Subject: Bench reagent dispenser for our rental fleet

Hello,

We rent laboratory equipment to biotech and hospital labs. We need a bench dispenser that fills microplates with reagent from our eight-tube peristaltic cassettes, run from its own touch screen. We expect to take 500 a year. It should be a mid-priced instrument: cost matters, but so does surviving many users.

It must reach every well of 6- to 1536-well plates to ANSI/SLAS 1-2004 (127.76 x 85.48 mm), take labware up to 50 mm high and 0.3 kg, and move it at 250 mm/s. All eight tubes must dose alike.

The cassettes exist already. Eight tips at 9 mm sit in a holder for a 72 x 12 mm pocket. A middle holder needs a 78 x 10 mm bay, and an end bar with two knobs stretches the silicone tubes, with 50 N in all. The part that hangs at the tips weighs 0.2 kg. We run them at up to 930 rpm. Users must not have to thread tubes through anything.

Units travel by van in a case 520 x 350 x 230 mm inside, with the supply and hose packed apart. Allow for 5 g knocks. One person carries everything, so 10.5 kg at most with supply and hose. Power is our standard 24 V, 90 W desk supply.

Buffer and dilute bleach get spilled. The plate holder must come out for washing with one hand tool, and priming liquid must drain to a bottle below the bench. Opening the pump's guard must stop the machine, and shutting it must not restart it. Our workshop must be able to swap the pump as a unit.

Some customers add a second pump on top, which needs two 12 mm locating holes 120 mm apart at the rear edge, or a syringe manifold, which hangs on two 6 mm pins 49 mm apart beside the tips.

Regards,
Fleet purchasing

---

**Every well, from 6 to 1536**

Eight tips at 9 mm span 63 mm, one column of a 96-well plate. The 1536-well plate sets the travels. Its outer columns are 47 x 2.25 = 105.75 mm apart, and the tip row must shift 3.375 mm either way across them. With room to load a plate clear of the tips, that becomes 215 mm along X and 13 mm along Y. The wells then lie between 104 and 210 mm of X, and between 5.4 and 12.1 mm of Y.

The nest is 128.4 x 86.1 mm, so a plate has about 0.6 mm of play, over a quarter of the finest pitch. A sprung lever therefore pushes the plate into one corner. A fixed pin at the loading position opens the lever, so it needs no actuator.

**Move the plate, lift the tips**

Tips that travel over a still plate would drag eight tubes through 106 mm, and their pull on the tip holder would change from column to column. A plate that also lifts would need the whole saddle raised. I move the plate in X and Y and lift only the tips, by 70 mm, which also brings them down to just above the priming trough. The pump stands at the left, the screen tower at the right, and the plate parks in front of the tower.

**A belt for the long axis, screws for the short ones**

At 250 mm/s a 2 mm lead screw would turn at 7,500 rpm. A 20-tooth pulley on a 2 mm pitch belt moves 40 mm a turn and needs 375 rpm. Saddle, carrier and plate come to an estimated 0.95 kg, so 5 m/s² takes 4.8 N plus seal drag. The drive is rated at 26 N, which is 0.17 N m at the pulley's 6.37 mm radius, from a 0.42 N m motor. A 12 mm miniature rail guides the saddle.

Without current the belt holds nothing, and a knock in the van could send the saddle through its 215 mm against the rubber buffers. For transport an 8 mm pin is therefore screwed into the base by hand, through a slot in the nest's floor. At 5 g the saddle and the empty carrier, 0.65 kg, press on it with 32 N. The pin stands where the plate goes, so nobody can load one before taking it out.

Y needs only 20 mm/s, so a 2 mm lead screw at 600 rpm gives 30 N. Z lifts an estimated 0.45 kg, or 4.4 N, against a rated 60 N. Its Tr8 x 2 screw has a lead angle of 5.2°, below the 8.5° friction angle at a coefficient of 0.15, so the arm should stay up without current. A belt would let it fall.

A hand pressing the tip holder in with 50 N acts 84 mm in front of the Z carriage. Over some 28 mm of ball length that is 150 N, against a 2.55 kN rail.

**Eight tubes squeezed alike**

Four 4 mm rollers run on a 10.5 mm radius. With 50 N in the tubes, one roller can carry 2 x 50 x sin 45° = 71 N. Held only at its end bearings, 75 mm apart, it would bow 5 x 71 x 75³ / (384 x 200,000 x 12.6) = 0.15 mm, and the middle tubes would be squeezed less. A third disc in the middle cuts the longer span to 39 mm and the bow to about 0.01 mm.

A NEMA 23 stepper drives the rotor directly, because gear backlash would enter every dose. It has 0.4 N m left at 930 rpm: 32 N of drag at the rollers' outer radius of 12.5 mm, or 4 N a tube.

**A pump that nobody has to thread**

A rotor held by pillars on both sides would close a ring round the tubes. Here the front bearing hangs on one bridge to the right of the rotor, with the holder's bay open below. The user passes the cassette underneath, slides the middle holder in from the right, lays the tubes round the rotor and swings the tensioner down until it latches.

The bridge is 30 mm wide and 8 mm thick over the bay. If 50 N on the lid all reaches its front block, the bridge sees 50 x 89 / 320 = 14 MPa and bends about 0.13 mm.

A moulded guard covers the rotor's left half, and the loaded cassette lies over the right. A sealed switch near the hinge opens after 0.7 mm, which is about 3.4 mm at the guard's free end. It sets a latch that disables all four motor drivers by itself, since axes that waited for the controller would run on if it hung. Only a start command clears the latch, and the axes then home before they go on, the arm first. A broken switch lead acts like an open guard.

The screen's stop key needs the controller too, and the power switch sits far back on the right side. A red stop button on the wall below the screen therefore sets the same latch. It stands just above the top of 50 mm labware, so a loaded plate doesn't hide it.

**Wet in front, dry behind**

A lip stands 4.5 mm above the deck in front of the X rail. The trough's floor falls 3° to a gutter, and the gutter 2° to the spout and hose. The pump's bearings are stainless with rubber seals.

The carrier slides on two hardened stainless rods in dry bushes. One screw from above frees it from the Y drive, and it pulls out forwards. The plate's middle lies 88 mm in front of the bushes. If a hand presses the middle of the plate with 50 N and the thinner, 6 mm rod takes half, it sees 106 MPa and sags about 0.5 mm. The 8 mm rod sags a third of that.

**Frame and skins for 500 a year**

The base is sand-cast A356, milled on its pads and rim. A slab of that size would weigh about 8.6 kg before most of it was cut away. An 8 mm aluminium bulkhead carries the pump, the Z axis and the housing, with two side frames behind it. Laser cutting suits these plates and the bent trays, bracket and rear panel, since it needs no tooling.

Most pump and slide parts are milled or turned aluminium, with bearing seats and dowel holes cut together where alignment counts. The rollers are hardened and ground.

Housing, slot cover, lid and guard are moulded PC-ABS, the trough PP and the carrier glass-filled PBT. A folded metal housing would put seams where liquid runs. Six moulds are a heavy charge on 500 units.

**Power and moving leads**

The pump's shaft power is 0.4 x 97 = 39 W, X adds 6.5 W, and the screen and computer 4 W. That leaves some 40 W of the supply for losses. One motion board drives all four motors. A flat cable rolls beside the saddle with a bend radius of 17 mm. Two short leads ride on the saddle, and the other looms stay still.

**Building it and opening it again**

Trough, rail and belt drive go on the base first, then frames, bulkhead, electronics and housing. The pump is built as a unit and enters through the housing's front opening, followed by guard, lid and rear panel.

To swap it, the workshop takes off the rear panel and unplugs three leads, removes the lid with its hinge bar and the guard, and undoes four screws.

**Against the brief**

- Every well: met by travel, with 5 mm to spare in X and 0.9 mm in Y. Aim at the 2.25 mm pitch has yet to be worked out from the tolerances between nest and tips.
- Labware 50 mm high: it clears the pump by 4.5 mm at the tightest place. The tips may hang 10.5 mm below their bracket; to be tested with a cassette.
- 0.3 kg at 250 mm/s: met on drive force.
- Equal doses, and 930 rpm with eight tubes: to be tested.
- Cassette seats: cut to the sizes given, the fit to be tested. No threading: met.
- Case: met, at about 455 x 299 x 203 mm with the tube hook and screw heads, in 520 x 350 x 230 mm.
- Mass: met, at an estimated 9.4 kg of the 10.5 kg, with supply and hose.
- 24 V: met. 90 W: to be tested, since the motors' losses must stay within the 40 W left over; so is the heat, as there is no fan.
- 5 g: to be tested, with the transport pin in.
- Washing with one tool: met, by one screw. Drain: it falls all the way to the hose, but whether the 6.5 mm spout keeps up with eight tubes must be worked out.
- Buffer and bleach: to be tested, since the pump's aluminium is only anodised and bleach can pit the 420 stainless rods and rollers. What fails needs a coating or a more resistant alloy.
- Guard stop without restart: met by the circuit, for the pump and the axes, unless the switch sticks; a second contact to catch that has to be designed.
- Pump swap: met, but not quick.
- Second pump and manifold: holes and pins provided; the second pump's load is to be tested.
- Many users: not shown; hinges, latch and slides need a life test, over a number of cycles to be asked of you.
- Cost: not costed; quotes, with the six moulds, must show a mid-priced machine before release.

One need is still missed, and it can hurt a user, so it must be met before release. The guard leaves the rotor's right half open when no cassette is loaded. A second switch, with its own latch on the pump driver alone, must let the pump run only with a cassette stretched round the rotor; where it can sense that has to be worked out. In series with the guard's it would stop the axes too, and a syringe manifold needs them with no cassette loaded. The model does not yet have the second switch.

Two more points stay open. The axes have no encoders, so a lost step shows only at the next homing; the controller must check home after each plate and report a shift. The lid's right half has no rest and will give under a hand; it needs stiffer ribs, since the housing meets it only near the hinge, where a rest would hold little.

design.py (build123d, millimetres) builds the pieces and their assembly, and ends with product, the parts list, where each made piece names the folder of its shop programs. Its other words: bodies: what moves as one, the first standing still; joins: how the copies of a body hold; joints: a tree, each at 0 in the pose drawn; after: joints that move first; holds_by: the pair that keeps a setting, or hand, or load; stops: copies that meet at the end of a range; couples: gears, screws, belts and cables; followers: pushed along until they touch; springs: their two ends; cables: drawn only; order: each copy with the way it comes from, and how far; show: about six seconds of the product at work; beside: lies by the product; yearly: how many are made in a year; spec: the ratings, loads, sizes and flows of such a product; drives: what moves each axis; tools: tool points with their payload; unit: two parts of one bought reducer or screw. Part 1 of 5:

FILE: design.py
"""Microplate reagent dispenser: a peristaltic pump, a lifting tip arm and an XY plate carrier under a touch screen."""

import functools
import math

from build123d import *


UP, DOWN, FRONT, REAR, LEFT, RIGHT = (0, 0, 1), (0, 0, -1), (0, -1, 0), (0, 1, 0), (-1, 0, 0), (1, 0, 0)
CUT, OVER = Mode.SUBTRACT, Rot(180, 0, 0)
PITCH = {2.5: 0.45, 3: 0.5, 4: 0.7}  # ISO coarse threads
CLEARANCE = {2.5: 2.9, 3: 3.4, 4: 4.5}
COUNTERBORE = {3: 6, 4: 7.5}
LEAD_IN = 0.4  # chamfer at the mouth of a seat
DOWEL_SEAT, PRESS, SLIP = 6, 0.02, 0.02  # depth of a dowel; a reamed hole under and over its pin
DOWEL_SLOT = (4, 3 + SLIP)  # where a pair of dowels meets a jig-drilled piece, the second stands in a slot that points at the first
JOURNAL_FIT, SEAT_FIT = 0.003, 0.01  # ball bearings: the inner rings are tight (k5), the outer rings slide (H7)
RAIL_PIN, RAIL_PIN_HIGH = 8, 1.5  # each rail lies against two pins
SHUT_OFF = 3  # the lean of openings and steps where the halves of a mould shut on each other


def seats(way, level, *points):
    """Places on a face that looks along way; the points are given in the two other axes, in the order x, y, z."""
    k = [abs(v) for v in way].index(1)
    return [Plane(origin=(*p[:k], level, *p[k:]), z_dir=way).location for p in points]


def grid(u, v, across, along):
    return [(u + i * across / 2, v + j * along / 2) for i in (-1, 1) for j in (-1, 1)]


def moved(frame, places):
    return [frame * place for place in places]


def raised(places, by):
    return [place * Pos(0, 0, by) for place in places]


def lean(run, angle):
    return run * math.tan(math.radians(angle))


# Base
WIDTH, DEPTH, HEIGHT = 425, 277, 203
FOOT_HEIGHT, BASE_TOP, BASE_WALL = 6, 28.5, 4.5
BASE_CEILING = BASE_TOP - BASE_WALL
PAD_TOP = 29.5  # machined pads
CAST_DRAFT, BASE_PARTING = 1.5, 25  # the walls are widest at the parting
NOTCH_LEFT, NOTCH_RIGHT, NOTCH_REAR, NOTCH_BAY, NOTCH_KNEE, NOTCH_ELBOW = 156, 252, 106, 143, 67, 84
LIP_Y, LIP_TOP = 130, 33
MAT, MAT_BORDER, MAT_SEAM = 0.5, 6, 197
FOOT_SEATS = seats(DOWN, FOOT_HEIGHT, *grid(WIDTH / 2, DEPTH / 2, WIDTH - 24, DEPTH - 24))
LOCATORS, LOCATOR_D, LOCATOR_TOP = [(13, 13), (WIDTH - 13, 13), (210, DEPTH - 13)], 10, LIP_TOP + 1  # three cast studs that the raw base lies on; they are milled off
FIXTURE_HOLE = 5.5  # for the screws that hold the base on the mill: one beside each stud, and two beside the rail's pad
FIXTURE_SEATS = seats(UP, BASE_TOP, (13, 31), (WIDTH - 13, 31), (221, DEPTH - 31), (121, 213), (299, 213))

# Priming trough and drain
TROUGH_FRONT, TROUGH_BOTTOM, TROUGH_TOP, TROUGH_WALL = 10, 3, 31.5, 3
TROUGH_FLOOR, FLOOR_THICK, FLOOR_FALL, GUTTER_FALL = 9.6, 2.5, 3, 2  # height at the spout; the floor falls to a gutter, and that to the spout
TROUGH_GAP = 1.1  # to the cast bay
TROUGH_SEATS = seats(DOWN, TROUGH_BOTTOM, (149, 30), (259, 30), (259, 85))
SPOUT_Y, SPOUT_Z, SPOUT_TIP, SPOUT_BORE = 94, 12.6, 122, 6.5
BARB_D, BARB_LENGTH, SPOUT_PAD = 11.6, 6, 14.4
HOSE_D, HOSE_BORE = 16, 10

# Housing
WALL, SHELL_DRAFT = 3, 0.6  # the walls lean in toward the front for the mould
SHELL_BOTTOM = BASE_TOP + 0.8  # clear of the cast deck
FLANK_LEFT, FLANK_RIGHT, SHOULDER_Z, SHOULDER_R, TUCK = -5, 432, 120, 2000, 2.3  # below the shoulder the sides tuck in toward the base
LEFT_WALL_Y, BAY_WALL_Y, FRONT_WALL_Y = 130, 110.5, 119
BAY_LEFT, BAY_RIGHT, DECK_RIGHT, DECK_TOP, DECK_FALL = 107, 206, 272, 177, 1
TOWER_LEFT, USB_WALL_Y, CREST_Y = 222, 236, 248
DECK = Plane(origin=(0, DEPTH, DECK_TOP), z_dir=Vector(UP).rotate(Axis.X, DECK_FALL))
BEVEL_BLEND, BROW_BLEND, COVE = 8, 2.5, 2.5
SLOT_TOP, ROD_SLOT_TOP, SLOT_STEP = 61.5, 48, 278  # the carrier's way under the front walls
BAND_TOP, BAND_DEPTH = 76, 0.7  # the foot of the wall behind the arm is set back
ARM_SLOT_LEFT, ARM_SLOT_TOP, COVER_STEP, COVER_RIGHT, COVER_TOP = 186, 141, 222, 261, 158
SCREEN_SLOPE = 25
SCREEN = Plane(origin=(348, 181.5, 170), x_dir=RIGHT, z_dir=Vector(UP).rotate(Axis.X, SCREEN_SLOPE))
WINDOW, BEVEL, BEVEL_DEPTH, WINDOW_LIP = (118, 87.5), (138, 109), 4.5, 2
WINDOW_LAND = 3.6  # flat under the lip, for the gasket
USB_X, USB_Z, USB_PITCH = 252.8, 183, 29
POWER_NOTCH = (231, 81, 125)  # front, bottom and top of the opening in the right side
HALT_D, HALT_LENGTH, HALT = 16, 16, Plane(origin=(SCREEN.origin.X, FRONT_WALL_Y, 113), x_dir=RIGHT, z_dir=FRONT).location  # the stop button, above the tallest labware
GATE_X, GATE_D = TOWER_LEFT + 20, 6  # the gate lies on the tower's rear edge, where a notch in the rear panel clears its vestige
BOSS_D, BOSS_PILOT, BOSS_STEP = 8.4, 3.4, 13  # for 4.2 thread-forming screws
HOUSING_BOSSES = [(75, 80, LEFT_WALL_Y), (300, 98, FRONT_WALL_Y), (400, 98, FRONT_WALL_Y), (140, 70, BAY_WALL_Y)]
COVER_BOSSES = [(250, 70), (250, 145)]
SHEET = 1.5
HOOK_Y, HOOK_Z, HOOK_SHEET = 135, 54.5, 2
HOOK = Pos(FLANK_LEFT + lean(SHOULDER_Z - HOOK_Z, TUCK), DEPTH, HOOK_Z) * Rot(0, 0, SHELL_DRAFT) * Rot(0, -TUCK, 0) * Pos(0, HOOK_Y - DEPTH, 0)
HOOK_SEATS = seats(LEFT, -HOOK_SHEET, (10.5, -6), (10.5, 6))
FLANK_TAB, FLANK_TAB_IN, FLANK_SCREW, CLINCH_HOLE = (17, 14), WALL + 0.2, 10, 5.4  # four tabs of the rear panel are screwed to the sides
FLANK_TABS = [Plane(origin=(x - way * lean(SHOULDER_Z - z, tuck), DEPTH, z), x_dir=FRONT, z_dir=Vector(way, 0, 0).rotate(Axis.Y, way * tuck)).location
              for x, way in ((FLANK_LEFT, -1), (FLANK_RIGHT, 1)) for z, tuck in ((45, TUCK), (162, 0))]
FLANK_SEATS = [tab * Pos(FLANK_SCREW, 0, -lean(FLANK_SCREW, SHELL_DRAFT)) for tab in FLANK_TABS]
FLANK_NUTS = [tab * Pos(FLANK_SCREW, 0, -FLANK_TAB_IN - SHEET) * OVER for tab in FLANK_TABS]

# Lid
LID_LEFT, LID_FRONT, LID_REAR, LID_STEP, LID_RIGHT_REAR = -3.3, -18, 127.4, 106, 108.8
LID_TOP, LID_RIM, LID_SCALLOP = 174, 146.5, 163
HINGE_Y, HINGE_Z, HINGE_PIN = 120.5, 166, 3
HINGE_LEFT, HINGE_RIGHT, HINGE_LUG = 14, 95, 13
HINGE_RIB, HINGE_PLAY = 2.2, 0.4  # the lid has a rib on each side of each lug
CROSS_RIB_Y, CROSS_RIB_HIGH = 109.7, 3  # a rib across the lid ties the hinge ribs to its walls
LID_OPEN = 100

# Chassis
PLATE = 8
BULKHEAD_Y, BULKHEAD_BOTTOM, BULKHEAD_TOP = 152, 53, 168
BULKHEAD_REAR = BULKHEAD_Y + PLATE
FRAME_X, FRAME_TOP, FRAME_FOOT_Y = (11, 380), 100, 228
PANEL_REAR = DEPTH + SHEET
TIE_LENGTH = 74
TRAY_RODS = grid(186, 128, 148, 66)
CRADLE_RODS = [(SCREEN.origin.X + s * 36, 113) for s in (-1, 1)]
SPOT_FACE = BASE_CEILING + 0.5
FRAME_FOOT_SEATS = seats(DOWN, SPOT_FACE, *[(x, y) for x in FRAME_X for y in (236, 250)])
LEG_SEATS = seats(DOWN, SPOT_FACE, (16, BULKHEAD_Y + PLATE / 2), (37, BULKHEAD_Y + PLATE / 2))
FRAME_FRONT_SEATS = seats(FRONT, BULKHEAD_Y, *[(x, z) for x in FRAME_X for z in (68, 90)])
FRAME_REAR_SEATS = seats(REAR, PANEL_REAR, *[(x, z) for x in FRAME_X for z in (50, 90)])
TRAY_ROD_SEATS, CRADLE_ROD_SEATS = seats(FRONT, BULKHEAD_Y, *TRAY_RODS), seats(FRONT, BULKHEAD_Y, *CRADLE_RODS)
HOUSING_SEATS = seats(REAR, BULKHEAD_REAR, *[b[:2] for b in HOUSING_BOSSES])
COVER_SEATS = seats(REAR, BULKHEAD_REAR, *COVER_BOSSES)
LOOM_HOLE, LOOM_HOLES = 16, seats(FRONT, BULKHEAD_Y, (56, 84), (252, 112))  # their grommets pass the plugs

# Rear panel and electronics
TAB_X, TAB_WIDTH, TAB_FRONT = (80.5, 200.5), 21, 255
FLANGE_X, JACK_AT, SWITCH_AT = 426, (246, 112), (246, 92)
VENT, VENT_PITCH, VENT_ROWS = (28, 3.5), 8, [(42, 132, 5), (335, 176, 12), (165, 104, 16), (165, 146, 16)]  # middle and count of each row
EDGE_BREAK = 0.3  # on the cut edges of the rear panel's outer face and top tabs
BOARD_SIZE, BOARD_HOLES, BOARD_THICK = (160, 80), [(x, y) for x in (-75, 0, 75) for y in (-35, 35)], 1.6
BOARD_SOCKETS = {"y motor": (-62, 32), "x motor": (-27, 32), "pump motor": (25, 32), "z motor": (12, -32), "computer": (66, 22), "plus": (71, 2), "minus": (71, 6),
                 "guard": (-60, -32), "index": (-44, -32), "z sensor": (46, -32), "x sensor": (62, -32), "stop": (71, -13)}
STANDOFF = 8
TRAY_Y, TRAY_LEFT, TRAY_RIGHT, TRAY_TOP = BULKHEAD_REAR + TIE_LENGTH, 82, 270, 169  # the wall that carries the motion board
TRAY_ROOF, GUIDE_Y, GUIDE_LEFT, GUIDE_RIGHT = 82, 273.5, 110, 362  # the roof over the saddle's way, and the wall that its flat cable rolls on
TRAY_SEATS = seats(REAR, TRAY_Y + SHEET, *TRAY_RODS)
BOARD = Plane(origin=(165, TRAY_Y + STANDOFF, 127), x_dir=RIGHT, z_dir=REAR).location
BOARD_SEATS = [BOARD * Pos(x, y, BOARD_THICK) for x, y in BOARD_HOLES]
FRONT_USB = Plane(origin=(USB_X, USB_WALL_Y + WALL, USB_Z), x_dir=RIGHT, z_dir=FRONT).location
REAR_USB = [Plane(origin=(x, DEPTH, 104), x_dir=RIGHT, z_dir=REAR).location for x in (290, 340)]
FRONT_USB_SEATS = [FRONT_USB * Pos(s * USB_PITCH / 2, 0, WALL) for s in (-1, 1)]
REAR_USB_SEATS = [port * Pos(s * USB_PITCH / 2, 0, SHEET) for port in REAR_USB for s in (-1, 1)]
CLIP_FOOT = 2.4
CLIP_SEATS = raised([Plane(origin=(392, DEPTH, 136), x_dir=UP, z_dir=FRONT).location, Plane(origin=(252, TRAY_Y + SHEET, 128), x_dir=LEFT, z_dir=REAR).location,
                     Plane(origin=(320, 255, TRAY_ROOF + SHEET), x_dir=REAR, z_dir=UP).location], CLIP_FOOT)  # one on the rear panel, two on the tray
CLIP_SCREW_SEATS = [seat * OVER for seat in raised(CLIP_SEATS, -CLIP_FOOT - SHEET)]
DISPLAY_DEPTH, DISPLAY_SIZE = 8.5, (127, 98.5, 7.5)
GASKET = 3  # foam round the screen; the window's land presses it to 2
DISPLAY = SCREEN.offset(-DISPLAY_DEPTH - DISPLAY_SIZE[2]).location
DISPLAY_HOLES = grid(0, 1, 88, 38)
DISPLAY_SEATS = [DISPLAY * Pos(x, y, -SHEET) * OVER for x, y in DISPLAY_HOLES]
CRADLE_WIDTH, CRADLE_REAR, CRADLE_BOTTOM = 104, BULKHEAD_REAR + TIE_LENGTH + 2 * SHEET, 106
CRADLE_SEATS = seats(REAR, CRADLE_REAR, *CRADLE_RODS)
COMPUTER_HOLES = grid(0, 0, 82, 36)
COMPUTER = Plane(origin=(SCREEN.origin.X, CRADLE_REAR - SHEET + STANDOFF, 148), x_dir=RIGHT, z_dir=REAR).location
COMPUTER_SEATS = [COMPUTER * Pos(x, y, BOARD_THICK) for x, y in COMPUTER_HOLES]
SENSOR_PITCH, SENSOR_EAR, SENSOR_BEAM = 19, 2.5, 8  # slotted optical switch; the beam's height over its seat


def sensor_seats(place):
    return [place * Pos(s * SENSOR_PITCH / 2, 0, SENSOR_EAR) for s in (-1, 1)]


# X axis
X_HOME, X_TRAVEL = 345, 215
X_RAIL_AT, RAIL_Y = 235, 182
X_RAIL = dict(length=300, width=12, height=8, pitch=25, sink=4.5, top=13, gap=3, body=(45.4, 27), holes=(20, 20), deep=3.5)
X_RAIL_SEATS = seats(UP, PAD_TOP + X_RAIL["height"] - X_RAIL["sink"], *[(X_RAIL_AT + (k - 5.5) * X_RAIL["pitch"], RAIL_Y) for k in range(12)])
X_RAIL_PINS = seats(UP, PAD_TOP, *[(X_RAIL_AT + s * 112.5, RAIL_Y + (X_RAIL["width"] + 3) / 2) for s in (-1, 1)])
BELT_Y, BELT_Z, BELT_WIDTH, BELT_PITCH, PULLEY_TEETH = 208.4, 36, 6, 2, 20
PULLEY_R = PULLEY_TEETH * BELT_PITCH / (2 * math.pi)
X_MOTOR_X, BELT_CENTRES, X_MOTOR_FACE = 37, 360, 55
IDLER_X = X_MOTOR_X + BELT_CENTRES
BRACKET, BRACKET_WIDTH, BRACKET_SPAN, BRACKET_REACH = 2, 40, 56, 43
X_MOTOR_SEATS = seats(DOWN, X_MOTOR_FACE - BRACKET, *grid(X_MOTOR_X, BELT_Y, 31, 31))  # NEMA 17 face
BRACKET_SEATS = seats(UP, PAD_TOP + BRACKET, *grid(X_MOTOR_X, BELT_Y, 20, 2 * BRACKET_REACH - 10))
BUFFER_SEATS = seats(UP, PAD_TOP, *[(X_HOME - X_TRAVEL / 2 + s * (X_TRAVEL / 2 + 32), 194.7) for s in (-1, 1)])  # each stands 1 beyond the travel of the saddle's lug
IDLER_WIDTH, IDLER_FOOT, IDLER_UNDER, IDLER_SHIFT = 16, 10, 42, 3  # the idler hangs in a block, which a jack screw shifts to tension the belt
IDLER = seats(DOWN, IDLER_UNDER, (IDLER_X, BELT_Y))
IDLER_SEATS = seats(UP, PAD_TOP + IDLER_FOOT, (IDLER_X, 231), (IDLER_X, 247))
IDLER_JACK = seats(RIGHT, FRAME_X[1] + PLATE / 2 + 25, (239, PAD_TOP + IDLER_FOOT / 2))

# Saddle and Y axis, about the carrier's middle
STAGE = Pos(X_HOME, 0, 0)
Y_TRAVEL = 13
ROD_X, ROD_Z, ROD_FRONT, ROD_REAR = 62, 42.5, 7.45, 174
RODS = ((-ROD_X, 6), (ROD_X, 8))  # place and diameter
SADDLE_FRONT, SADDLE_REAR, SADDLE_TOP, BUSH_LENGTH = 138, 172, 51, 10
SADDLE_UNDER = PAD_TOP + X_RAIL["top"]
CLAMP_Y, CLAMP_THICK, Y_PLATE_Y, Y_PLATE = 202.25, 3, 230, 3
LINK_X, LINK_WIDTH, LINK_TOP, LINK_THICK, LINK_REAR = -45, 13, 41.5, 3, 188
Y_SCREW_Z, Y_NUT_Y, Y_FLAG_Z = 52.5, 198, 57.5
SADDLE_SEATS = seats(UP, SADDLE_UNDER + 5, *grid(0, RAIL_Y, *X_RAIL["holes"]))
CLAMP_SEATS = seats(REAR, CLAMP_Y + CLAMP_THICK, (3, 46.5), (17, 46.5))
Y_PLATE_SEATS = seats(REAR, Y_PLATE_Y + Y_PLATE, (-23, 46.8), (-14.5, 46.8))
Y_PLATE_DOWELS = seats(REAR, Y_PLATE_Y, (-28, 46.8), (-9.5, 46.8))
Y_PLATE_SLOT = [Plane(origin=Y_PLATE_DOWELS[1].position, x_dir=RIGHT, z_dir=FRONT).location]
Y_MOTOR_SEATS = seats(FRONT, Y_PLATE_Y, *grid(LINK_X, Y_SCREW_Z, 23, 23))  # NEMA 11 face
Y_NUT_SEATS = seats(FRONT, Y_NUT_Y - 8, (LINK_X - 7, Y_SCREW_Z), (LINK_X + 7, Y_SCREW_Z))
NUT_BLOCK_SEATS = seats(UP, LINK_TOP + 5, (LINK_X, 178.5), (LINK_X, 184.5))
LINK_EAR_Y, LINK_EAR_TOP = 99.6, 49  # one screw from above frees the carrier
LINK_SEAT = seats(UP, LINK_EAR_TOP, (LINK_X, LINK_EAR_Y))
FLAT_WIDTH, FLAT_THICK, FLAT_SQUEEZE = 9, 0.3, 0.1  # the travelling flat cable; a bar with a shallow groove is screwed down on each end
FLAT_CLIP, FLAT_CLIP_PITCH = (8, 22, 3), 15
FLAT_CLIP_HOLES = [Pos(0, s * FLAT_CLIP_PITCH / 2, 0) for s in (-1, 1)]
SPACER, SADDLE_BOARD_SIZE = 5, (38, 29)  # joins the Y motor and its switch to the flat cable
SADDLE_SOCKETS = {"flat cable": (1, 3), "motor": (3, -9.5), "sensor": (-11, -9.5)}
SADDLE_CLIP_AT = (15, SADDLE_SOCKETS["flat cable"][1])
SADDLE_BOARD_HOLES = [(-15, 10.5), *[(SADDLE_CLIP_AT[0], SADDLE_CLIP_AT[1] + hole.position.Y) for hole in FLAT_CLIP_HOLES]]
SADDLE_BOARD = Plane(origin=(-10, Y_PLATE_Y + Y_PLATE + SPACER, 65.5), x_dir=RIGHT, z_dir=REAR).location
SADDLE_BOARD_SEATS = [SADDLE_BOARD * Pos(x, y, BOARD_THICK) for x, y in SADDLE_BOARD_HOLES]
SADDLE_CLIP = SADDLE_BOARD * Pos(*SADDLE_CLIP_AT, BOARD_THICK)
LOOP_Z = SADDLE_CLIP.position.Z  # the flat cable stands on edge, and rolls in a loop between the two bars
LEDGE_Z, LEDGE, LEDGE_LEFT = LOOP_Z - FLAT_WIDTH / 2 - 1, 7, GUIDE_LEFT + 15  # the tray's ledge carries its run and its bend; it stands in the ledge's root
LOOP_CLIPS = [Plane(origin=(GUIDE_LEFT + 7, GUIDE_Y, LOOP_Z), x_dir=RIGHT, z_dir=FRONT).location, STAGE * SADDLE_CLIP]
LOOP_NUTS = raised(moved(LOOP_CLIPS[0], FLAT_CLIP_HOLES), FLAT_CLIP[2])
LOOP_SCREW_SEATS = [seat * OVER for seat in raised(LOOP_NUTS, -FLAT_CLIP[2] - SHEET)]
Y_SENSOR = Plane(origin=(LINK_X - 17.5, Y_PLATE_Y, Y_FLAG_Z), x_dir=UP, z_dir=FRONT).location
X_SENSOR = Plane(origin=(X_HOME + 7, Y_PLATE_Y + Y_PLATE / 2, PAD_TOP), x_dir=REAR, z_dir=UP).location

# Carrier: the nest takes an ANSI/SLAS 1-2004 plate, 127.76 x 85.48
NEST, NEST_LEAD, NEST_LEAD_ANGLE = (128.4, 86.1), 1.5, 30  # the tops of its walls are bevelled
NEST_RELIEF = 0.5  # away from the corner pads the walls are set back, so that the cove at their foot clears the plate's skirt
CARRIER_HALF, CARRIER_FRONT, CARRIER_WALL = 69, 3.5, 3
CARRIER_REAR = CARRIER_FRONT + NEST[1] + 2 * CARRIER_WALL
CARRIER_UNDER, CARRIER_FLOOR, CARRIER_TOP, CARRIER_SKIRT, CARRIER_LUG = 49, 52, 61, 44, 36
THUMB_SEATS = [*seats(FRONT, CARRIER_FRONT + 0.05, *[(x, ROD_Z) for x, d in RODS]), *seats(LEFT, -ROD_X - 3 - 8, (33, ROD_Z))]
LEVER_AT, LEVER_Z, LEVER_THICK, LEVER_SHUT = (-71, 75), 52.8, 5.8, 13.3
LEVER_SPRING = (-75.5, 59, 71, 55.7)  # x, from y, to y, z
LEVER_PIVOT, LEVER_SPRING_SEAT = seats(UP, LEVER_Z, LEVER_AT), seats(REAR, LEVER_SPRING[1] + 2, LEVER_SPRING[::3])
ROD_SEATS = seats(REAR, CARRIER_REAR + 1, *[(x, ROD_Z) for x, d in RODS])
TRANSPORT_AT, TRANSPORT_D, TRANSPORT_STUD, TRANSPORT_HIGH = (X_HOME, 75), 8, 9, 38  # a pin through the nest's floor into the base holds the saddle in the van
TRANSPORT_SEAT = seats(UP, BASE_TOP, TRANSPORT_AT)
OPENER_AT, OPENER_TIP, OPENER_LAP = (271, 57), 112, 2  # the lever's head passes in front of the pin's tip, and its tail laps it, at every Y

# Z axis and arm, about the rail at the height of the manifold pins
Z_RAIL_X, ARM_Z, Z_TRAVEL = 196, 124, 70
ARM = Pos(Z_RAIL_X, 0, ARM_Z)
Z_RAIL = dict(length=114, width=9, height=6.5, pitch=20, sink=3.5, top=10, gap=2, body=(39.9, 20), holes=(16, 15), deep=3)
Z_RAIL_AT, Z_CARRIAGE_AT = 111, 22
Z_RAIL_SEATS = seats(FRONT, BULKHEAD_Y - Z_RAIL["height"] + Z_RAIL["sink"], *[(Z_RAIL_X, Z_RAIL_AT + (k - 2.5) * Z_RAIL["pitch"]) for k in range(6)])
Z_RAIL_PINS = seats(FRONT, BULKHEAD_Y, *[(Z_RAIL_X - (Z_RAIL["width"] + 3) / 2, Z_RAIL_AT + s * 40) for s in (-1, 1)])
SLIDER_REAR = BULKHEAD_Y - Z_RAIL["top"]
SLIDER_FRONT = SLIDER_REAR - 10
Z_SCREW_X, Z_SCREW_Y, Z_MOTOR_FACE, NUT_ARM_Z, NUT_ARM_FRONT = 26, 184, 26, (5.5, 15.5), 140
SLIDER_SEATS = seats(FRONT, SLIDER_REAR - 5.5, *grid(0, Z_CARRIAGE_AT, *Z_RAIL["holes"][::-1]))
NUT_ARM_SEATS = seats(FRONT, SLIDER_FRONT + 4.5, (Z_SCREW_X - 7, sum(NUT_ARM_Z) / 2), (Z_SCREW_X + 7, sum(NUT_ARM_Z) / 2))
Z_NUT_SEATS = seats(DOWN, NUT_ARM_Z[0] - 3.5, (Z_SCREW_X - 8, Z_SCREW_Y), (Z_SCREW_X + 8, Z_SCREW_Y))
Z_MOTOR_SEATS = seats(DOWN, Z_MOTOR_FACE - 4.5, *grid(Z_SCREW_X, Z_SCREW_Y, 31, 31))  # NEMA 17 face
SHELF_SEATS = seats(FRONT, BULKHEAD_Y, *[(Z_SCREW_X + s * 5, Z_MOTOR_FACE - PLATE / 2) for s in (-1, 1)])
SHELF_DOWELS = seats(REAR, BULKHEAD_REAR, *[(Z_SCREW_X + s * 11, Z_MOTOR_FACE - PLATE / 2) for s in (-1, 1)])
SHELF_SLOT, SHELF_DOWEL_DEPTH = [Plane(origin=SHELF_DOWELS[1].position, x_dir=RIGHT, z_dir=FRONT).location], 4.5
Z_SENSOR = Plane(origin=(Z_RAIL_X + Z_SCREW_X, BULKHEAD_Y, 158), x_dir=RIGHT, z_dir=FRONT).location
Z_FLAG = seats(UP, NUT_ARM_Z[1], (Z_SCREW_X, BULKHEAD_Y - SENSOR_BEAM))
ARM_LEFT, ARM_RIGHT, ARM_TIP, ARM_FOOT_Y = 5, 11.5, 3, 114
ARM_SEATS = seats(FRONT, ARM_FOOT_Y, (-3.5, -4), (-3.5, 8))
ARM_DOWELS = seats(FRONT, SLIDER_FRONT, (8, -5), (4, 8))
TIP_ROW_Y, TIP_POCKET = 58, (12, 72)  # pocket for the cassette's tip holder: eight tips at 9
TIP_KEY_Y, TIP_KEY = 70, 1.5  # a rib in the pocket keeps the holder from going in turned round
PLUNGER_D, PLUNGER_LENGTH, PLUNGER_BALL, PLUNGER_STROKE = 4, 9, 2.5, 0.8  # a ball plunger at each end snaps into the holder
PLUNGERS = [*seats(REAR, TIP_ROW_Y - TIP_POCKET[1] / 2, (-5, 0)), *seats(FRONT, TIP_ROW_Y + TIP_POCKET[1] / 2, (-5, 0))]
MANIFOLD_SEATS = seats(RIGHT, ARM_RIGHT, (TIP_ROW_Y - 24.5, 0), (TIP_ROW_Y + 24.5, 0))
BRACKET_SCREW_SEATS = seats(RIGHT, ARM_RIGHT, (TIP_ROW_Y, -2))

# Pump, about the rotor's axis
PUMP_X, PUMP_Z = 54, 132
PUMP = Pos(PUMP_X, 0, PUMP_Z)
BODY_FRONT, BODY_REAR, BODY_LEFT, BODY_RIGHT, BODY_BOTTOM, BODY_TOP = 101, BULKHEAD_Y - PLATE, -27, 48, -22, 18
BODY_BLEND, BODY_RECESS, RECESS_SINK = 4, (-14, 20, -1, 13.8), 0.8  # its top front edge is rounded, and its face is sunk round the spigot
MOTOR_BOSS, PUMP_MOTOR_Y = 55, BULKHEAD_Y + 5  # a boss sets the motor back, so that its shaft ends in the coupling's hub
BLOCK_FRONT, BLOCK_LEFT, BLOCK_RIGHT, BLOCK_BOTTOM, BLOCK_TOP = -11, 17, 47, -20, 18
SPIGOT_D, SHAFT_D, SLEEVE_D, JOURNAL_D, MAIN_BEARING = 13, 11, 10, 8, (8, 16, 5)
FRONT_BEARING_Y, REAR_BEARING_Y = -9, 100
WAVE_WASHER = (12.8, 15.6, 0.2, 0.9)  # bore, outside, sheet and working height; it preloads the main bearings with 20 N
DISC_D, DISC_THICK, DISC_Y, ROLLER_CIRCLE, ROLLER_D = 33, 6, (9, 48, 87), 10.5, 4
ROTOR = Plane(origin=(0, 0, 0), x_dir=DOWN, z_dir=REAR).location
ROLLERS = [Rot(0, 0, 90 * k) * Pos(ROLLER_CIRCLE, 0, 0) for k in range(4)]
SHOULDER_Y = (DISC_Y[0] + DISC_THICK / 2, DISC_Y[2] - DISC_THICK / 2)  # of the shaft and of the rollers
CROSS_PIN, CROSS_PIN_LENGTH, CROSS_PIN_Y, SHAFT_FLAT = 3, 12, (SHOULDER_Y[0] - 2, SHOULDER_Y[1] + 2), 3.5
DRIVE_SLOT, ROLLER_FLOAT = (15.4, CROSS_PIN + SLIP, 3.7), 0.2  # an end disc's slot for its cross pin; room behind each end bearing
ROLLER_BEARING, MIDDLE_BEARING = (3, 7, 3), (4, 7, 2.5)
INDEX_Y, INDEX_SCREW_Y, COUPLING_Y, COUPLING_LENGTH, COUPLING_HUB = 118.5, 110, 120, 23, 7
SHAFT_END = COUPLING_Y + COUPLING_HUB
KEY_HOLE = seats(UP, BODY_TOP, (0, INDEX_SCREW_Y))  # over the index wheel's set screw
TENSIONER, TENSIONER_Z, TENSIONER_FRONT, TENSIONER_REAR, TENSIONER_TOP, TENSIONER_OPEN = 1.2, -2, 2, 95, 9.5, 135
TENSIONER_HUB = 12.5  # radius of the flanges' eyes
TENSIONER_LIP, KNOB_NOTCH = (30, 7.5), (53, 58, 3.2, 6.2)  # end and width of the lips; the notches for the two knobs of the cassette's end bar
BAY, BAY_R, BAY_STOP = (78, 10), 4.2, 4  # under the bridge, for the cassette's middle holder: width and height, its end grooves, and the shoulders that take the tubes' pull
STOP_D, STOP_LENGTH, STOP_SEAT, STOP_ARM = 5, 20, 12, 15.5  # the open tensioner's rear flange lies on a pin, as far out as the guard leaves room
STOP_PIN = seats(FRONT, BODY_FRONT, tuple(Vector(STOP_ARM, TENSIONER_HUB + STOP_D / 2).rotate(Axis.Z, TENSIONER_OPEN))[:2])
LATCH_AT, LATCH_THICK, LATCH_SWING = (0, -8.5), 5.8, 10  # it rocks about x
LATCH_LUG = (4, 9, -13, 54)  # front, rear, top and end of the frame's lug, which seats the spring and stops the latch both ways
LATCH_SPRING = (50, -3, 7, -16.5)  # x, from y, to y, z
LATCH_PIVOT, LATCH_SPRING_SEAT = seats(RIGHT, BLOCK_RIGHT, LATCH_AT), seats(FRONT, LATCH_LUG[0], LATCH_SPRING[::3])
NOSE_LEFT, NOSE_R, NOSE_FOOT, NOSE_REAR, LOCK_WASHER = -13, 10, 7, TENSIONER_FRONT - 0.3, 0.9
NOSE_SEATS = seats(LEFT, BLOCK_LEFT - NOSE_FOOT, (BLOCK_FRONT / 2, 14), (BLOCK_FRONT / 2, -15))
NOSE_DOWELS = seats(LEFT, BLOCK_LEFT, (BLOCK_FRONT / 2, 8), (BLOCK_FRONT / 2, -9))
NOSE_FACE_SEAT = seats(FRONT, BLOCK_FRONT, (11.5, 0))
BRIDGE_SEATS = seats(REAR, BODY_FRONT + 25, (24, -6.5), (41, -6.5))
BRIDGE_DOWELS = seats(FRONT, BODY_FRONT, (21, -15.5), (43, -15.5))
BODY_SEATS = seats(REAR, BODY_REAR + 3.5, (-32, -3), (36, 5))
BODY_DOWELS = seats(REAR, BODY_REAR, (-32, 5.5), (31, 13))
PUMP_MOTOR_SEATS = seats(REAR, PUMP_MOTOR_Y + 5, *grid(0, 0, 47.14, 47.14))  # NEMA 23 face
PUMP_PLATE_SEATS = seats(FRONT, BODY_REAR, (-37, 24), (41, 24), (-37, -27), (41, -27))
SENSOR_PLATE = 3
SENSOR_PLATE_SEATS = seats(DOWN, BODY_BOTTOM - SENSOR_PLATE, (-21.5, 134), (-21.5, 115), (32.5, 112))
LEAD_HOLE = seats(UP, BODY_BOTTOM, (9.5, 126))  # for the index switch's leads
INDEX_SENSOR = Plane(origin=(0, INDEX_Y, BODY_BOTTOM), x_dir=REAR, z_dir=UP).location
GUARD_PIVOT, GUARD_LUG, GUARD_EAR, GUARD_PLAY, GUARD_OPEN = (-34, 107), 10.5, 4, 0.3, 97
GUARD_HEEL, GUARD_HEEL_THICK = 11, 3  # a heel left of each ear stops the open guard flat on the body's side; the lid's rear wall swings over it
GUARD_PIN_D, GUARD_PIN_LENGTH = 4, 30  # a headed pin slips in from above, and a screw from the left locks it
GUARD_LOCK = seats(LEFT, GUARD_PIVOT[0] - GUARD_PIN_D / 2 - 5, (GUARD_PIVOT[1], 6))
GUARD_CENTRE, GUARD_R, GUARD_RIM, GUARD_EDGE, GUARD_WALL, GUARD_DRAFT = -5, 22, 27.5, 1, 2.5, 0.7  # it narrows toward the front for the mould
GUARD_REAR, GUARD_LABEL = BODY_FRONT - 0.3, (-18, -4, -6, 4)
CATCH_D, CATCH = 8, seats(LEFT, NOSE_LEFT, ((BLOCK_FRONT + NOSE_REAR) / 2, 0))  # a pair of magnets holds the guard's free end on the nose
GUARD_SWITCH_SIZE, GUARD_SWITCH_PITCH, BUTTON_X = (18.5, 7.5, 5.5), 13, 3.5
BUTTON_FREE, BUTTON_SHUT, BUTTON_END = 7.2, 5.7, 5.1  # the button's tip from the screws' line; it switches at 6.4
GUARD_SWITCH = Plane(origin=(-12, GUARD_REAR + BUTTON_SHUT, BODY_BOTTOM - SENSOR_PLATE), x_dir=RIGHT, z_dir=DOWN).location
GUARD_SWITCH_HOLES = seats(UP, GUARD_SWITCH_SIZE[2], *[(s * GUARD_SWITCH_PITCH / 2, 0) for s in (-1, 1)])
GUARD_SWITCH_SEATS = moved(GUARD_SWITCH, GUARD_SWITCH_HOLES)
GUARD_BUTTON = GUARD_SWITCH * seats(REAR, BUTTON_SHUT, (BUTTON_X, GUARD_SWITCH_SIZE[2] / 2))[0]
HINGE_BAR_Y, HINGE_BAR_Z = 111, PUMP_Z + BODY_TOP
HINGE_BAR_SEATS = seats(FRONT, HINGE_BAR_Y + 3, (71, 153.9), (86, 153.9))
HINGE_SET_SEATS = seats(FRONT, HINGE_Y - HINGE_PIN / 2 - 6, *[(x, HINGE_Z) for x in (17.5, 23.5, 85.5, 91.5)])


# Features that the pieces share


def sketch(axis, level, points):
    """An outline square to an axis, in the two other axes; a third number rounds that corner."""
    plane = {"x": Plane.YZ.offset(level), "y": Plane.XZ.offset(-level), "z": Plane.XY.offset(level)}[axis]
    with BuildSketch(plane) as outline:
        Polygon(*[p[:2] for p in points], align=None)
        for u, v, radius in [p for p in points if len(p) == 3 and p[2] > 0]:
            fillet(outline.vertices().sort_by_distance((u, v, 0))[0], radius)
    return outline.sketch


def rect(u0, u1, v0, v1, radius=0):
    return [(u0, v0, radius), (u1, v0, radius), (u1, v1, radius), (u0, v1, radius)]


def inset(points, by):
    """The outline moved inward all round, with its corner radii."""
    corners = [Vector(*p[:2]) for p in points]
    runs = [(b - a).normalized() for a, b in zip(corners, corners[1:] + corners[:1])]
    sense = math.copysign(1, sum(a.cross(b).Z for a, b in zip(corners, corners[1:] + corners[:1])))
    moved_points = []
    for point, corner, before, after in zip(points, corners, runs[-1:] + runs, runs):
        place = corner + (before + after).rotate(Axis.Z, 90 * sense) * by / (1 + before.dot(after))
        radius = point[2] - by * math.copysign(1, sense * before.cross(after).Z) if point[2:] and point[2] else 0
        moved_points.append((place.X, place.Y, radius))
    return moved_points


def prism(axis, start, end, points, draft=0, mode=Mode.ADD):
    """Extrudes an outline from start to end; with draft it narrows toward the end, with a negative one it widens."""
    if draft:
        loft([sketch(axis, start, points), sketch(axis, end, inset(points, lean(abs(end - start), draft)))], ruled=True, mode=mode)
    else:
        extrude(sketch(axis, start, points), end - start, dir={"x": RIGHT, "y": REAR, "z": UP}[axis], mode=mode)


def peg(places, d, length, start=0, draft=0, mode=Mode.ADD):
    """A round feature that begins start below each place and goes down by length."""
    end_d = d - 2 * length * math.tan(math.radians(draft))
    with Locations(*[place * Pos(0, 0, -start - length / 2) for place in places]):
        if draft:
            Cone(end_d / 2, d / 2, length, mode=mode)
        else:
            Cylinder(d / 2, length, mode=mode)


def bore(places, d, depth, start=0, lead=0):
    peg(places, d, depth, start, mode=CUT)
    if lead:
        peg(places, d + 2 * lead, lead, start, draft=45, mode=CUT)


def tapped(places, size, depth, start=0):
    """A blind thread, drilled three pitches deeper."""
    bore(places, size, depth, start)
    bore(places, round(size - PITCH[size], 2), depth + 3 * PITCH[size], start)


def reamed(places, d, depth, start=0):
    """A blind dowel hole; its drill goes a little deeper than the reamer."""
    bore(places, d, depth, start)
    bore(places, round(d - 0.2, 1), depth + 1, start)


def counterbored(places, size, under, over):
    bore(places, CLEARANCE[size], under)
    bore(places, COUNTERBORE[size], over, -over)


def slot(places, length, width, depth):
    """A round-ended slot along each place's x."""
    with BuildSketch(*places) as slots:
        SlotOverall(length, width)
    extrude(slots.sketch, -depth, mode=CUT)


def turned(points):
    """Revolves an outline of (radius, z) about z."""
    revolve(sketch("y", 0, points), Axis.Z)


def folded(points, thickness):
    """The section of a bent sheet: points follow one face, the other lies to their left; the inner radius is one thickness."""
    corners = [Vector(*p) for p in points]
    sides = [(b - a).normalized().rotate(Axis.Z, 90) for a, b in zip(corners, corners[1:])]
    near, far = [], []
    for corner, before, after in zip(corners, [sides[0], *sides], [*sides, sides[-1]]):
        turn = round(before.cross(after).Z, 6)
        other = corner + (before + after) * thickness / (1 + before.dot(after))
        near.append((corner.X, corner.Y, thickness * (2 if turn > 0 else 1) if turn else 0))
        far.append((other.X, other.Y, thickness * (1 if turn > 0 else 2) if turn else 0))
    return near + far[::-1]


# Base, decks and trough


def notch_outline(grow, front, mouth=0):
    """The bay for the trough, grown all round; mouth rounds the decks' front corners."""
    left, right, bay, rear, slant = NOTCH_LEFT - grow, NOTCH_RIGHT + grow, NOTCH_BAY - grow, NOTCH_REAR + grow, grow / 3
    sides = [(right, rear, 3 + grow), (bay, rear, 3 + grow), (bay, NOTCH_ELBOW - slant, 3 + grow), (left, NOTCH_KNEE - slant, 4)]
    if not mouth:
        return [(right, front, 2), *sides, (left, front, 2)]
    return [(left - 8, front - 5), (right + 8, front - 5), (right + 8, front), (right, front, mouth), *sides, (left, front, mouth), (left - 8, front)]


def base_pockets():
    """The hollows between the ribs under the base."""
    w, rib, row = BASE_WALL, BASE_WALL / 2, (NOTCH_REAR + BASE_WALL, 201.5)
    left, right, bay, boss = NOTCH_LEFT - w, NOTCH_RIGHT + w, NOTCH_BAY - w, 18
    yield [(boss, w, 4), (left, w, 4), (left, 22, 3.5), (left - 7, 22, 3.5), (left - 7, 38, 3.5), (left, 38, 3.5), (left, NOTCH_KNEE - 2, 4), (bay, NOTCH_ELBOW - 2, 4),
           (bay, NOTCH_REAR, 4), (w, NOTCH_REAR, 4), (w, boss, 4), (boss, boss, 4)]
    yield [(right, w, 4), (WIDTH - boss, w, 4), (WIDTH - boss, boss, 4), (WIDTH - w, boss, 4), (WIDTH - w, NOTCH_REAR, 4), (right, NOTCH_REAR, 4),
           *[(right + dx, y + dy, 3.5) for y in (85, 30) for dx, dy in ((0, 8), (7, 8), (7, -8), (0, -8))]]
    columns = (w - rib, 110, 210, 310, WIDTH - w + rib)
    for a, b in zip(columns, columns[1:]):
        a, b = a + rib, b - rib
        yield rect(a, b, row[0], row[1] - rib, 4)
        rear_right = [(b, DEPTH - boss, 4), (WIDTH - boss, DEPTH - boss, 4), (WIDTH - boss, DEPTH - w, 4)] if b > WIDTH - boss else [(b, DEPTH - w, 4)]
        rear_left = [(boss, DEPTH - w, 4), (boss, DEPTH - boss, 4), (a, DEPTH - boss, 4)] if a < boss else [(a, DEPTH - w, 4)]
        yield [(a, row[1] + rib, 4), (b, row[1] + rib, 4), *rear_right, *rear_left]


def base_pads():
    """Raised seats for the chassis, the rail and the belt drive."""
    yield rect(X_RAIL_AT - 153, X_RAIL_AT + 153, RAIL_Y - 8, 202, 4)
    yield rect(6, X_MOTOR_X + 22, BULKHEAD_Y - 2, BELT_Y - BRACKET_SPAN / 2 + 1, 4)
    yield [(6, FRAME_FOOT_Y - 2, 3), (X_MOTOR_X + 22, FRAME_FOOT_Y - 2, 4), (X_MOTOR_X + 22, 254, 4), (17, 254, 3), (17, DEPTH - 4, 3), (6, DEPTH - 4, 3)]
    yield rect(FRAME_X[1] - 6, FRAME_X[1] + 6, FRAME_FOOT_Y - 2, DEPTH - 4, 3)
    yield rect(FRAME_X[1], IDLER_X + IDLER_WIDTH / 2 + IDLER_SHIFT, BELT_Y + 12, 254, 4)
    yield rect(X_SENSOR.position.X - 6, X_SENSOR.position.X + 6, X_SENSOR.position.Y - 15, X_SENSOR.position.Y + 15, 3)


@functools.cache
def base_casting(stock=0):
    """The base as cast; with stock on its pads and under its rim, it has its locating studs too."""
    with BuildPart() as casting:
        for end in (FOOT_HEIGHT - stock, BASE_TOP):
            prism("z", BASE_PARTING, end, rect(0, WIDTH, 0, DEPTH, 7), CAST_DRAFT)
        fillet(casting.edges().group_by(Axis.Z)[-1], 3.3)
        for end in (FOOT_HEIGHT - 3, BASE_TOP + 1):
            prism("z", BASE_PARTING, end, notch_outline(0, -0.1, mouth=5), -CAST_DRAFT, CUT)
        pockets = []
        for outline in base_pockets():
            with BuildPart(mode=Mode.PRIVATE) as pocket:
                prism("z", FOOT_HEIGHT - 3, BASE_CEILING, outline, CAST_DRAFT)
                fillet(pocket.edges().group_by(Axis.Z)[-1], 2.5)
            pockets.append(pocket.part)
        with BuildPart(mode=Mode.PRIVATE) as hose_way:
            prism("z", FOOT_HEIGHT - 3, BASE_CEILING - 0.1, rect(NOTCH_BAY - 12, NOTCH_BAY + 4, SPOUT_Y - 9.5, SPOUT_Y + 9.5), CAST_DRAFT)  # way for the spout
            prism("y", -1, 9, [(35, FOOT_HEIGHT - 3), (72, FOOT_HEIGHT - 3), (70, 20, 13), (38, 20, 13)])  # arch for the hose
        add([*pockets, hose_way.part], mode=CUT)
        peg(seats(DOWN, BASE_CEILING - 5, TRANSPORT_AT), 10, 5.5, draft=-CAST_DRAFT)  # boss for the transport pin's thread
        with BuildPart() as raised:
            prism("z", BASE_TOP - 1, LIP_TOP, rect(14, WIDTH - 14, LIP_Y, LIP_Y + 5.5, 2.4), 5)  # splash lip
            fillet(raised.edges().group_by(Axis.Z)[-1], 1.4)
            for outline in base_pads():
                prism("z", BASE_TOP - 0.5, PAD_TOP + stock, outline, 3)
        if stock:
            peg(seats(UP, LOCATOR_TOP, *LOCATORS), LOCATOR_D - 1, LOCATOR_TOP - BASE_TOP, draft=-5)
    return casting.part


def make_base():
    with BuildPart() as base:
        add(base_casting())
        bore(X_RAIL_SEATS + BUFFER_SEATS + sensor_seats(X_SENSOR), 3, 12)
        bore(BRACKET_SEATS + raised(IDLER_SEATS, -IDLER_FOOT) + TRANSPORT_SEAT, 4, 10)
        bore(X_RAIL_PINS, 3 - PRESS, 10)
        bore(FIXTURE_SEATS, FIXTURE_HOLE, BASE_WALL)
        bore(FRAME_FOOT_SEATS + LEG_SEATS, CLEARANCE[4], PLATE)
        bore(FRAME_FOOT_SEATS + LEG_SEATS, 8, 10, -10)
        tapped(FOOT_SEATS, 3, 9)
        tapped(TROUGH_SEATS, 3, 9, FOOT_HEIGHT - TROUGH_BOTTOM)
    return base.part


def make_left_mat():
    with BuildPart() as mat:
        prism("z", 0, MAT, [(MAT_BORDER, MAT_BORDER, 1), (NOTCH_LEFT - 2, MAT_BORDER, 1), (NOTCH_LEFT - 2, NOTCH_KNEE - 0.7, 2), (NOTCH_BAY - 2, NOTCH_ELBOW - 0.7, 5),
                            (NOTCH_BAY - 2, NOTCH_REAR + 2, 5), (MAT_SEAM, NOTCH_REAR + 2), (MAT_SEAM, LIP_Y - 0.5), (MAT_BORDER, LIP_Y - 0.5, 1)])
    return mat.part


def make_right_mat():
    with BuildPart() as mat:
        prism("z", 0, MAT, [(NOTCH_RIGHT + 2, MAT_BORDER, 1), (WIDTH - MAT_BORDER, MAT_BORDER, 1), (WIDTH - MAT_BORDER, FRONT_WALL_Y - 1, 1), (WIDTH - 14, FRONT_WALL_Y - 1, 1),
                            (WIDTH - 14, LIP_Y - 0.5, 1), (MAT_SEAM + 0.4, LIP_Y - 0.5), (MAT_SEAM + 0.4, NOTCH_REAR + 2), (NOTCH_RIGHT + 2, NOTCH_REAR + 2, 5)])
        bore(seats(UP, MAT, TRANSPORT_AT), TRANSPORT_D + 1, MAT)
    return mat.part


SPOUT = seats(RIGHT, NOTCH_BAY + 3, (SPOUT_Y, SPOUT_Z))


def spout_bore():
    with BuildPart() as way:
        peg(seats(LEFT, SPOUT_TIP, (SPOUT_Y, SPOUT_Z)), SPOUT_BORE + 0.5, NOTCH_BAY + 5 - SPOUT_TIP, draft=0.5)
    return way.part


def under_spout():
    with BuildPart() as room:
        prism("z", TROUGH_BOTTOM, SPOUT_Z, rect(SPOUT_TIP - 40, NOTCH_BAY + 2.5, SPOUT_Y - SPOUT_PAD / 2, SPOUT_Y + SPOUT_PAD / 2), SHUT_OFF)
    return room.part


def over_floor(drop=0):
    """All that lies above the trough's floor, or above a face that lies drop under it."""
    with BuildPart() as room:
        prism("z", 0, TROUGH_TOP + 1, rect(NOTCH_BAY, NOTCH_RIGHT, 0, NOTCH_REAR))
        for side in (-1, 1):
            split(bisect_by=Plane(origin=(NOTCH_BAY + 3.5, SPOUT_Y, TROUGH_FLOOR - drop), z_dir=(-lean(1, GUTTER_FALL), side * lean(1, FLOOR_FALL), 1)))
    return room.part


def make_trough():
    with BuildPart() as trough:
        prism("z", TROUGH_BOTTOM, TROUGH_TOP, notch_outline(-TROUGH_GAP, TROUGH_FRONT), 0.7)
        for seat in TROUGH_SEATS:  # ears
            x, y, z = seat.position
            inward = math.copysign(10, NOTCH_LEFT - x)
            prism("z", TROUGH_BOTTOM, FOOT_HEIGHT, [(x + inward, y - 6), (x - inward / 2, y - 6, 4), (x - inward / 2, y + 6, 4), (x + inward, y + 6)], 1)
        bore(TROUGH_SEATS, CLEARANCE[3], FOOT_HEIGHT - TROUGH_BOTTOM)
        neck = NOTCH_BAY + 3 - SPOUT_TIP - BARB_LENGTH
        peg(SPOUT, HOSE_BORE + 0.4, neck)
        peg(SPOUT, BARB_D, BARB_LENGTH, neck, draft=9.5)
        with BuildPart():  # a pad under the spout, drafted for the lower half of the mould
            add(under_spout())
            prism("y", 0, NOTCH_REAR, [(NOTCH_BAY + 0.8, TROUGH_BOTTOM), (WIDTH, TROUGH_BOTTOM), (WIDTH, SPOUT_Z), (NOTCH_BAY + 0.5, SPOUT_Z)], mode=Mode.INTERSECT)
        with BuildPart(mode=CUT):
            prism("z", TROUGH_TOP, TROUGH_BOTTOM, [(*p[:2], max(p[2], 1.5)) for p in notch_outline(-TROUGH_GAP - 2.1, TROUGH_FRONT + 2.1)], 1)
            add(over_floor(), mode=Mode.INTERSECT)
        with BuildPart(mode=CUT):
            prism("z", TROUGH_BOTTOM, TROUGH_TOP, [(*p[:2], max(p[2], 1.5)) for p in notch_outline(-TROUGH_GAP - TROUGH_WALL, TROUGH_FRONT + TROUGH_WALL)], 1)
            add(over_floor(FLOOR_THICK), mode=CUT)
        add(spout_bore(), mode=CUT)
        for left, right in ((160, 171), (184, 194), (217, 223), (229, 237)):  # seats of the priming inserts
            prism("z", TROUGH_TOP + 1, TROUGH_TOP - 1.2, rect(left, right, TROUGH_FRONT - 2, NOTCH_REAR + 2), 3, CUT)
    return trough.part


HOSE_START = NOTCH_BAY - 3
HOSE_WAY = [(SPOUT_TIP - 8, SPOUT_Y - 0.6, SPOUT_Z), (92, 78, 10.5), (80, 38, 8.6), (54, 3, 8.2), (4, -23, 8.1), (-45, -30, 8.1), (-100, -34, 8.1), (-160, -58, 8.1), (-186, -106, 8.3),
            (-150, -136, 10), (-110, -106, 19), (-87, -46, 25.5), (-66, 10, 20), (-61, 80, 12.5), (-84, 133, 8.5), (-130, 159, 8.2), (-185, 162, 8.2)]

def make_drain_hose():
    with BuildPart() as hose:
        with BuildLine() as way:
            Spline(*[(x, SPOUT_Y, SPOUT_Z) for x in range(HOSE_START, SPOUT_TIP - 1, -6)], *HOSE_WAY, tangents=(LEFT, (-1, -0.2, 0)))
        with BuildSketch(Plane(origin=(HOSE_START, SPOUT_Y, SPOUT_Z), z_dir=LEFT)):
            Circle(HOSE_D / 2)
            Circle(HOSE_BORE / 2, mode=CUT)
        sweep(path=way.edge())
    return hose.part


# Housing, slot cover and lid


def slope_z(y, depth=0):
    """Height of the screen's face, or of a face that lies depth under it."""
    return SCREEN.origin.Z + lean(y - SCREEN.origin.Y, SCREEN_SLOPE) - depth / math.cos(math.radians(SCREEN_SLOPE))


def side_x(y, at_rear, way):
    """A side wall leans in toward the front, for the mould."""
    return at_rear + way * lean(DEPTH - y, SHELL_DRAFT)


def flanks(low, t=0):
    """The housing's section at its open rear, or one that lies t inside it; it runs on past the top."""
    left, right, tuck = FLANK_LEFT + t, FLANK_RIGHT - t, lean(SHOULDER_Z - low, TUCK)
    return [(left + tuck, low), (right - tuck, low), (right, SHOULDER_Z, SHOULDER_R - t), (right, HEIGHT + 10), (left, HEIGHT + 10), (left, SHOULDER_Z, SHOULDER_R - t)]


def edges_on(part, test):
    return [e for e in part.edges() if all(test(e @ t) for t in (0, 0.5, 1))]


def on_bevel_rim(place):
    x, y, z = SCREEN.to_local_coords(place)
    return abs(z) < 0.1 and abs(x) < BEVEL[0] / 2 + 2 and abs(y) < BEVEL[1] / 2 + 2


def usb_cove(rear):
    """The blend from the deck up into the walls of the USB socket's step; it runs out just under their faces."""
    left, front, right, sunk = TOWER_LEFT + 0.1, USB_WALL_Y + 0.1, DECK_RIGHT + 1, DECK.offset(-0.1)
    with BuildPart() as cove:
        prism("z", DECK_TOP - 2, DECK_TOP + 3, rect(left - 4, right, front - 4, rear))
        split(bisect_by=sunk, keep=Keep.BOTTOM)
        prism("z", DECK_TOP - 2, DECK_TOP + 4, [(side_x(rear, left, 1), rear), (side_x(front, left, 1), front, 2.4), (right, front), (right, rear)])
        fillet(edges_on(cove, lambda p: abs(sunk.to_local_coords(p).Z) < 0.01 and p.X > left - 1 and p.Y > front - 1), COVE)
    return cove.part


@functools.cache
def housing_body(t=0):
    """The housing's outer form, or the room that lies t inside it. It runs on past the open bottom and rear."""
    rear, low = DEPTH + 10, 10
    with BuildPart() as between_flanks:
        prism("y", rear, 0, flanks(low - 10, t - lean(rear - DEPTH, SHELL_DRAFT)), SHELL_DRAFT)
    with BuildPart() as deck:
        prism("z", low, HEIGHT, [(-20, rear), (-20, LEFT_WALL_Y + t), (BAY_LEFT + t, LEFT_WALL_Y + t, 1.5 + t), (BAY_LEFT + 0.3 + t, BAY_WALL_Y + t, 5 - t),
                                 (BAY_RIGHT - t, BAY_WALL_Y + t, 5 - t), (BAY_RIGHT + 0.2 - t, FRONT_WALL_Y + t, 1.5 + t), (DECK_RIGHT - t, FRONT_WALL_Y + t, 5 - t), (DECK_RIGHT + 1.7 - t, rear)])
        add(between_flanks.part, mode=Mode.INTERSECT)
        fillet(edges_on(deck, lambda p: p.X < 10 and abs(p.Y - LEFT_WALL_Y - t) < 0.01), 5 - t)
        split(bisect_by=DECK.offset(-t), keep=Keep.BOTTOM)
        fillet([e for e in edges_on(deck, lambda p: p.Z > DECK_TOP - 10) if e.center().Y < rear - 1], 4 - t)
    with BuildPart() as tower:
        crest = slope_z(CREST_Y)
        rise = (HEIGHT - crest) / (DEPTH - CREST_Y)
        prism("x", TOWER_LEFT - 5, FLANK_RIGHT + 5, [(FRONT_WALL_Y + t, low), (rear, low), (rear, crest + rise * (rear - CREST_Y) - t), (CREST_Y + 0.26 * t, crest - 0.98 * t, 90 - t),
                                               (FRONT_WALL_Y + t, slope_z(FRONT_WALL_Y + t, t), 22 - t)])
        prism("z", low, HEIGHT + 5, [(side_x(rear, TOWER_LEFT + t, 1), rear), (side_x(0, TOWER_LEFT + t, 1), 0), (FLANK_RIGHT + 5, 0), (FLANK_RIGHT + 5, rear)], mode=Mode.INTERSECT)
        add(between_flanks.part, mode=Mode.INTERSECT)
        fillet([e for e in edges_on(tower, lambda p: p.X > WIDTH - 10) if e.center().Y < rear - 1 and e.bounding_box().size.Z > 0.5], 8 - t)
        with BuildPart(mode=CUT):  # the step in front of the USB socket
            prism("z", low, HEIGHT + 5, [(TOWER_LEFT - 10, 0), (side_x(0, DECK_RIGHT - 2 + t, 1), 0), (side_x(USB_WALL_Y, DECK_RIGHT - 2 + t, 1), USB_WALL_Y + t, 0.8 + t), (TOWER_LEFT - 10, USB_WALL_Y + t)])
            split(bisect_by=Plane(origin=(0, DEPTH, DECK_TOP - 8 - t), z_dir=Vector(UP).rotate(Axis.X, DECK_FALL)), keep=Keep.TOP)
        brow = edges_on(tower, lambda p: p.X < DECK_RIGHT + 5 and p.Z > max(slope_z(min(p.Y, USB_WALL_Y - 6), t) - 0.1, DECK_TOP - 14 - t))
        post = [e for e in tower.edges().filter_by(Axis.Z) if e.center().X < TOWER_LEFT + 6 and abs(e.center().Y - USB_WALL_Y - t) < 0.1]
        fillet([e for e in brow if 180 < e.center().Y < rear - 1] + post, WALL / 2 if t else BROW_BLEND)
    with BuildPart() as body:
        add([deck.part, tower.part])
        land = 2 * WINDOW_LAND * t / WALL
        with BuildSketch(SCREEN.offset(0.5 - t)):
            RectangleRounded(BEVEL[0] + 2.2 + land / 2, BEVEL[1] + 2.4 + land / 2, 9)
        with BuildSketch(SCREEN.offset(-BEVEL_DEPTH - t * WINDOW_LIP / WALL)):
            RectangleRounded(WINDOW[0] + land, WINDOW[1] + land, 1.5 + land / 2)
        loft(ruled=True, mode=CUT)
        if not t:
            fillet(edges_on(body, on_bevel_rim), BEVEL_BLEND)
            add(usb_cove(rear))
    return body.part


def front_opening(wall, points):
    """A way through the stepped front walls. It has this outline at that wall's face, and narrows toward the rear."""
    front = BAY_WALL_Y - 2
    prism("y", front, LEFT_WALL_Y + 8, inset(points, -lean(wall - front, SHUT_OFF)), SHUT_OFF)


def under_housing():
    with BuildPart() as room:
        prism("x", -20, WIDTH + 20, [(100, 0), (DEPTH, 0), (DEPTH, SHELL_BOTTOM), (100, SHELL_BOTTOM + lean(DEPTH - 100, 0.5))])
    return room.part


@functools.cache
def housing_openings():
    """What the mould's front half and its slide cut out of the shell: the openings in the front walls and the open bottom."""
    with BuildPart() as openings:
        front_opening(FRONT_WALL_Y, [(11.5, 15), (415, 15), (415, ROD_SLOT_TOP, 4), (SLOT_STEP, ROD_SLOT_TOP, 4), (SLOT_STEP, SLOT_TOP, 4), (COVER_RIGHT, SLOT_TOP, 2), (COVER_RIGHT, COVER_TOP, 3),
                                     (COVER_STEP, COVER_TOP, 3), (COVER_STEP, ARM_SLOT_TOP + 1.5, 6), (ARM_SLOT_LEFT, ARM_SLOT_TOP + 1.5, 2), (ARM_SLOT_LEFT, SLOT_TOP, 2), (11.5, SLOT_TOP, 4)])
        front_opening(LEFT_WALL_Y, [(8.5, 98, 5), (104, 98, 3), (104, 114, 1.5), (117, 114, 1), (117, 126, 2), (130, 126, 4.4), (130, 135, 4.4), (117, 135, 2), (117, 144, 2), (104, 144, 1.5),
                                    (104, 163.5, 2), (8.5, 163.5, 2)])
        prism("y", BAY_WALL_Y - 1, BAY_WALL_Y + BAND_DEPTH, rect(BAY_LEFT - 2, ARM_SLOT_LEFT + 3, SLOT_TOP - 3, BAND_TOP), 3)
        add(under_housing())
        prism("y", USB_WALL_Y - 2, USB_WALL_Y + WALL + 1, rect(USB_X - 10.5, USB_X + 10.5, USB_Z - 4.5, USB_Z + 4.5, 3), 1)
        peg(FRONT_USB_SEATS, CLEARANCE[3], WALL + 2, -1)
    return openings.part


@functools.cache
def power_notch():
    with BuildPart() as notch:
        front, bottom, top = POWER_NOTCH
        flare = lean(DEPTH + 1 - front, SHUT_OFF)
        prism("x", FLANK_RIGHT - 10, FLANK_RIGHT + 4, [(front, bottom, 3), (DEPTH + 1, bottom - flare), (DEPTH + 1, top + flare), (front, top, 3)])
    return notch.part


def housing_window():
    with BuildPart() as window:
        with BuildSketch(SCREEN):
            RectangleRounded(WINDOW[0] + 0.6, WINDOW[1] + 0.6, 1.5)
        extrude(amount=-BEVEL_DEPTH - WINDOW_LIP - 1)
    return window.part
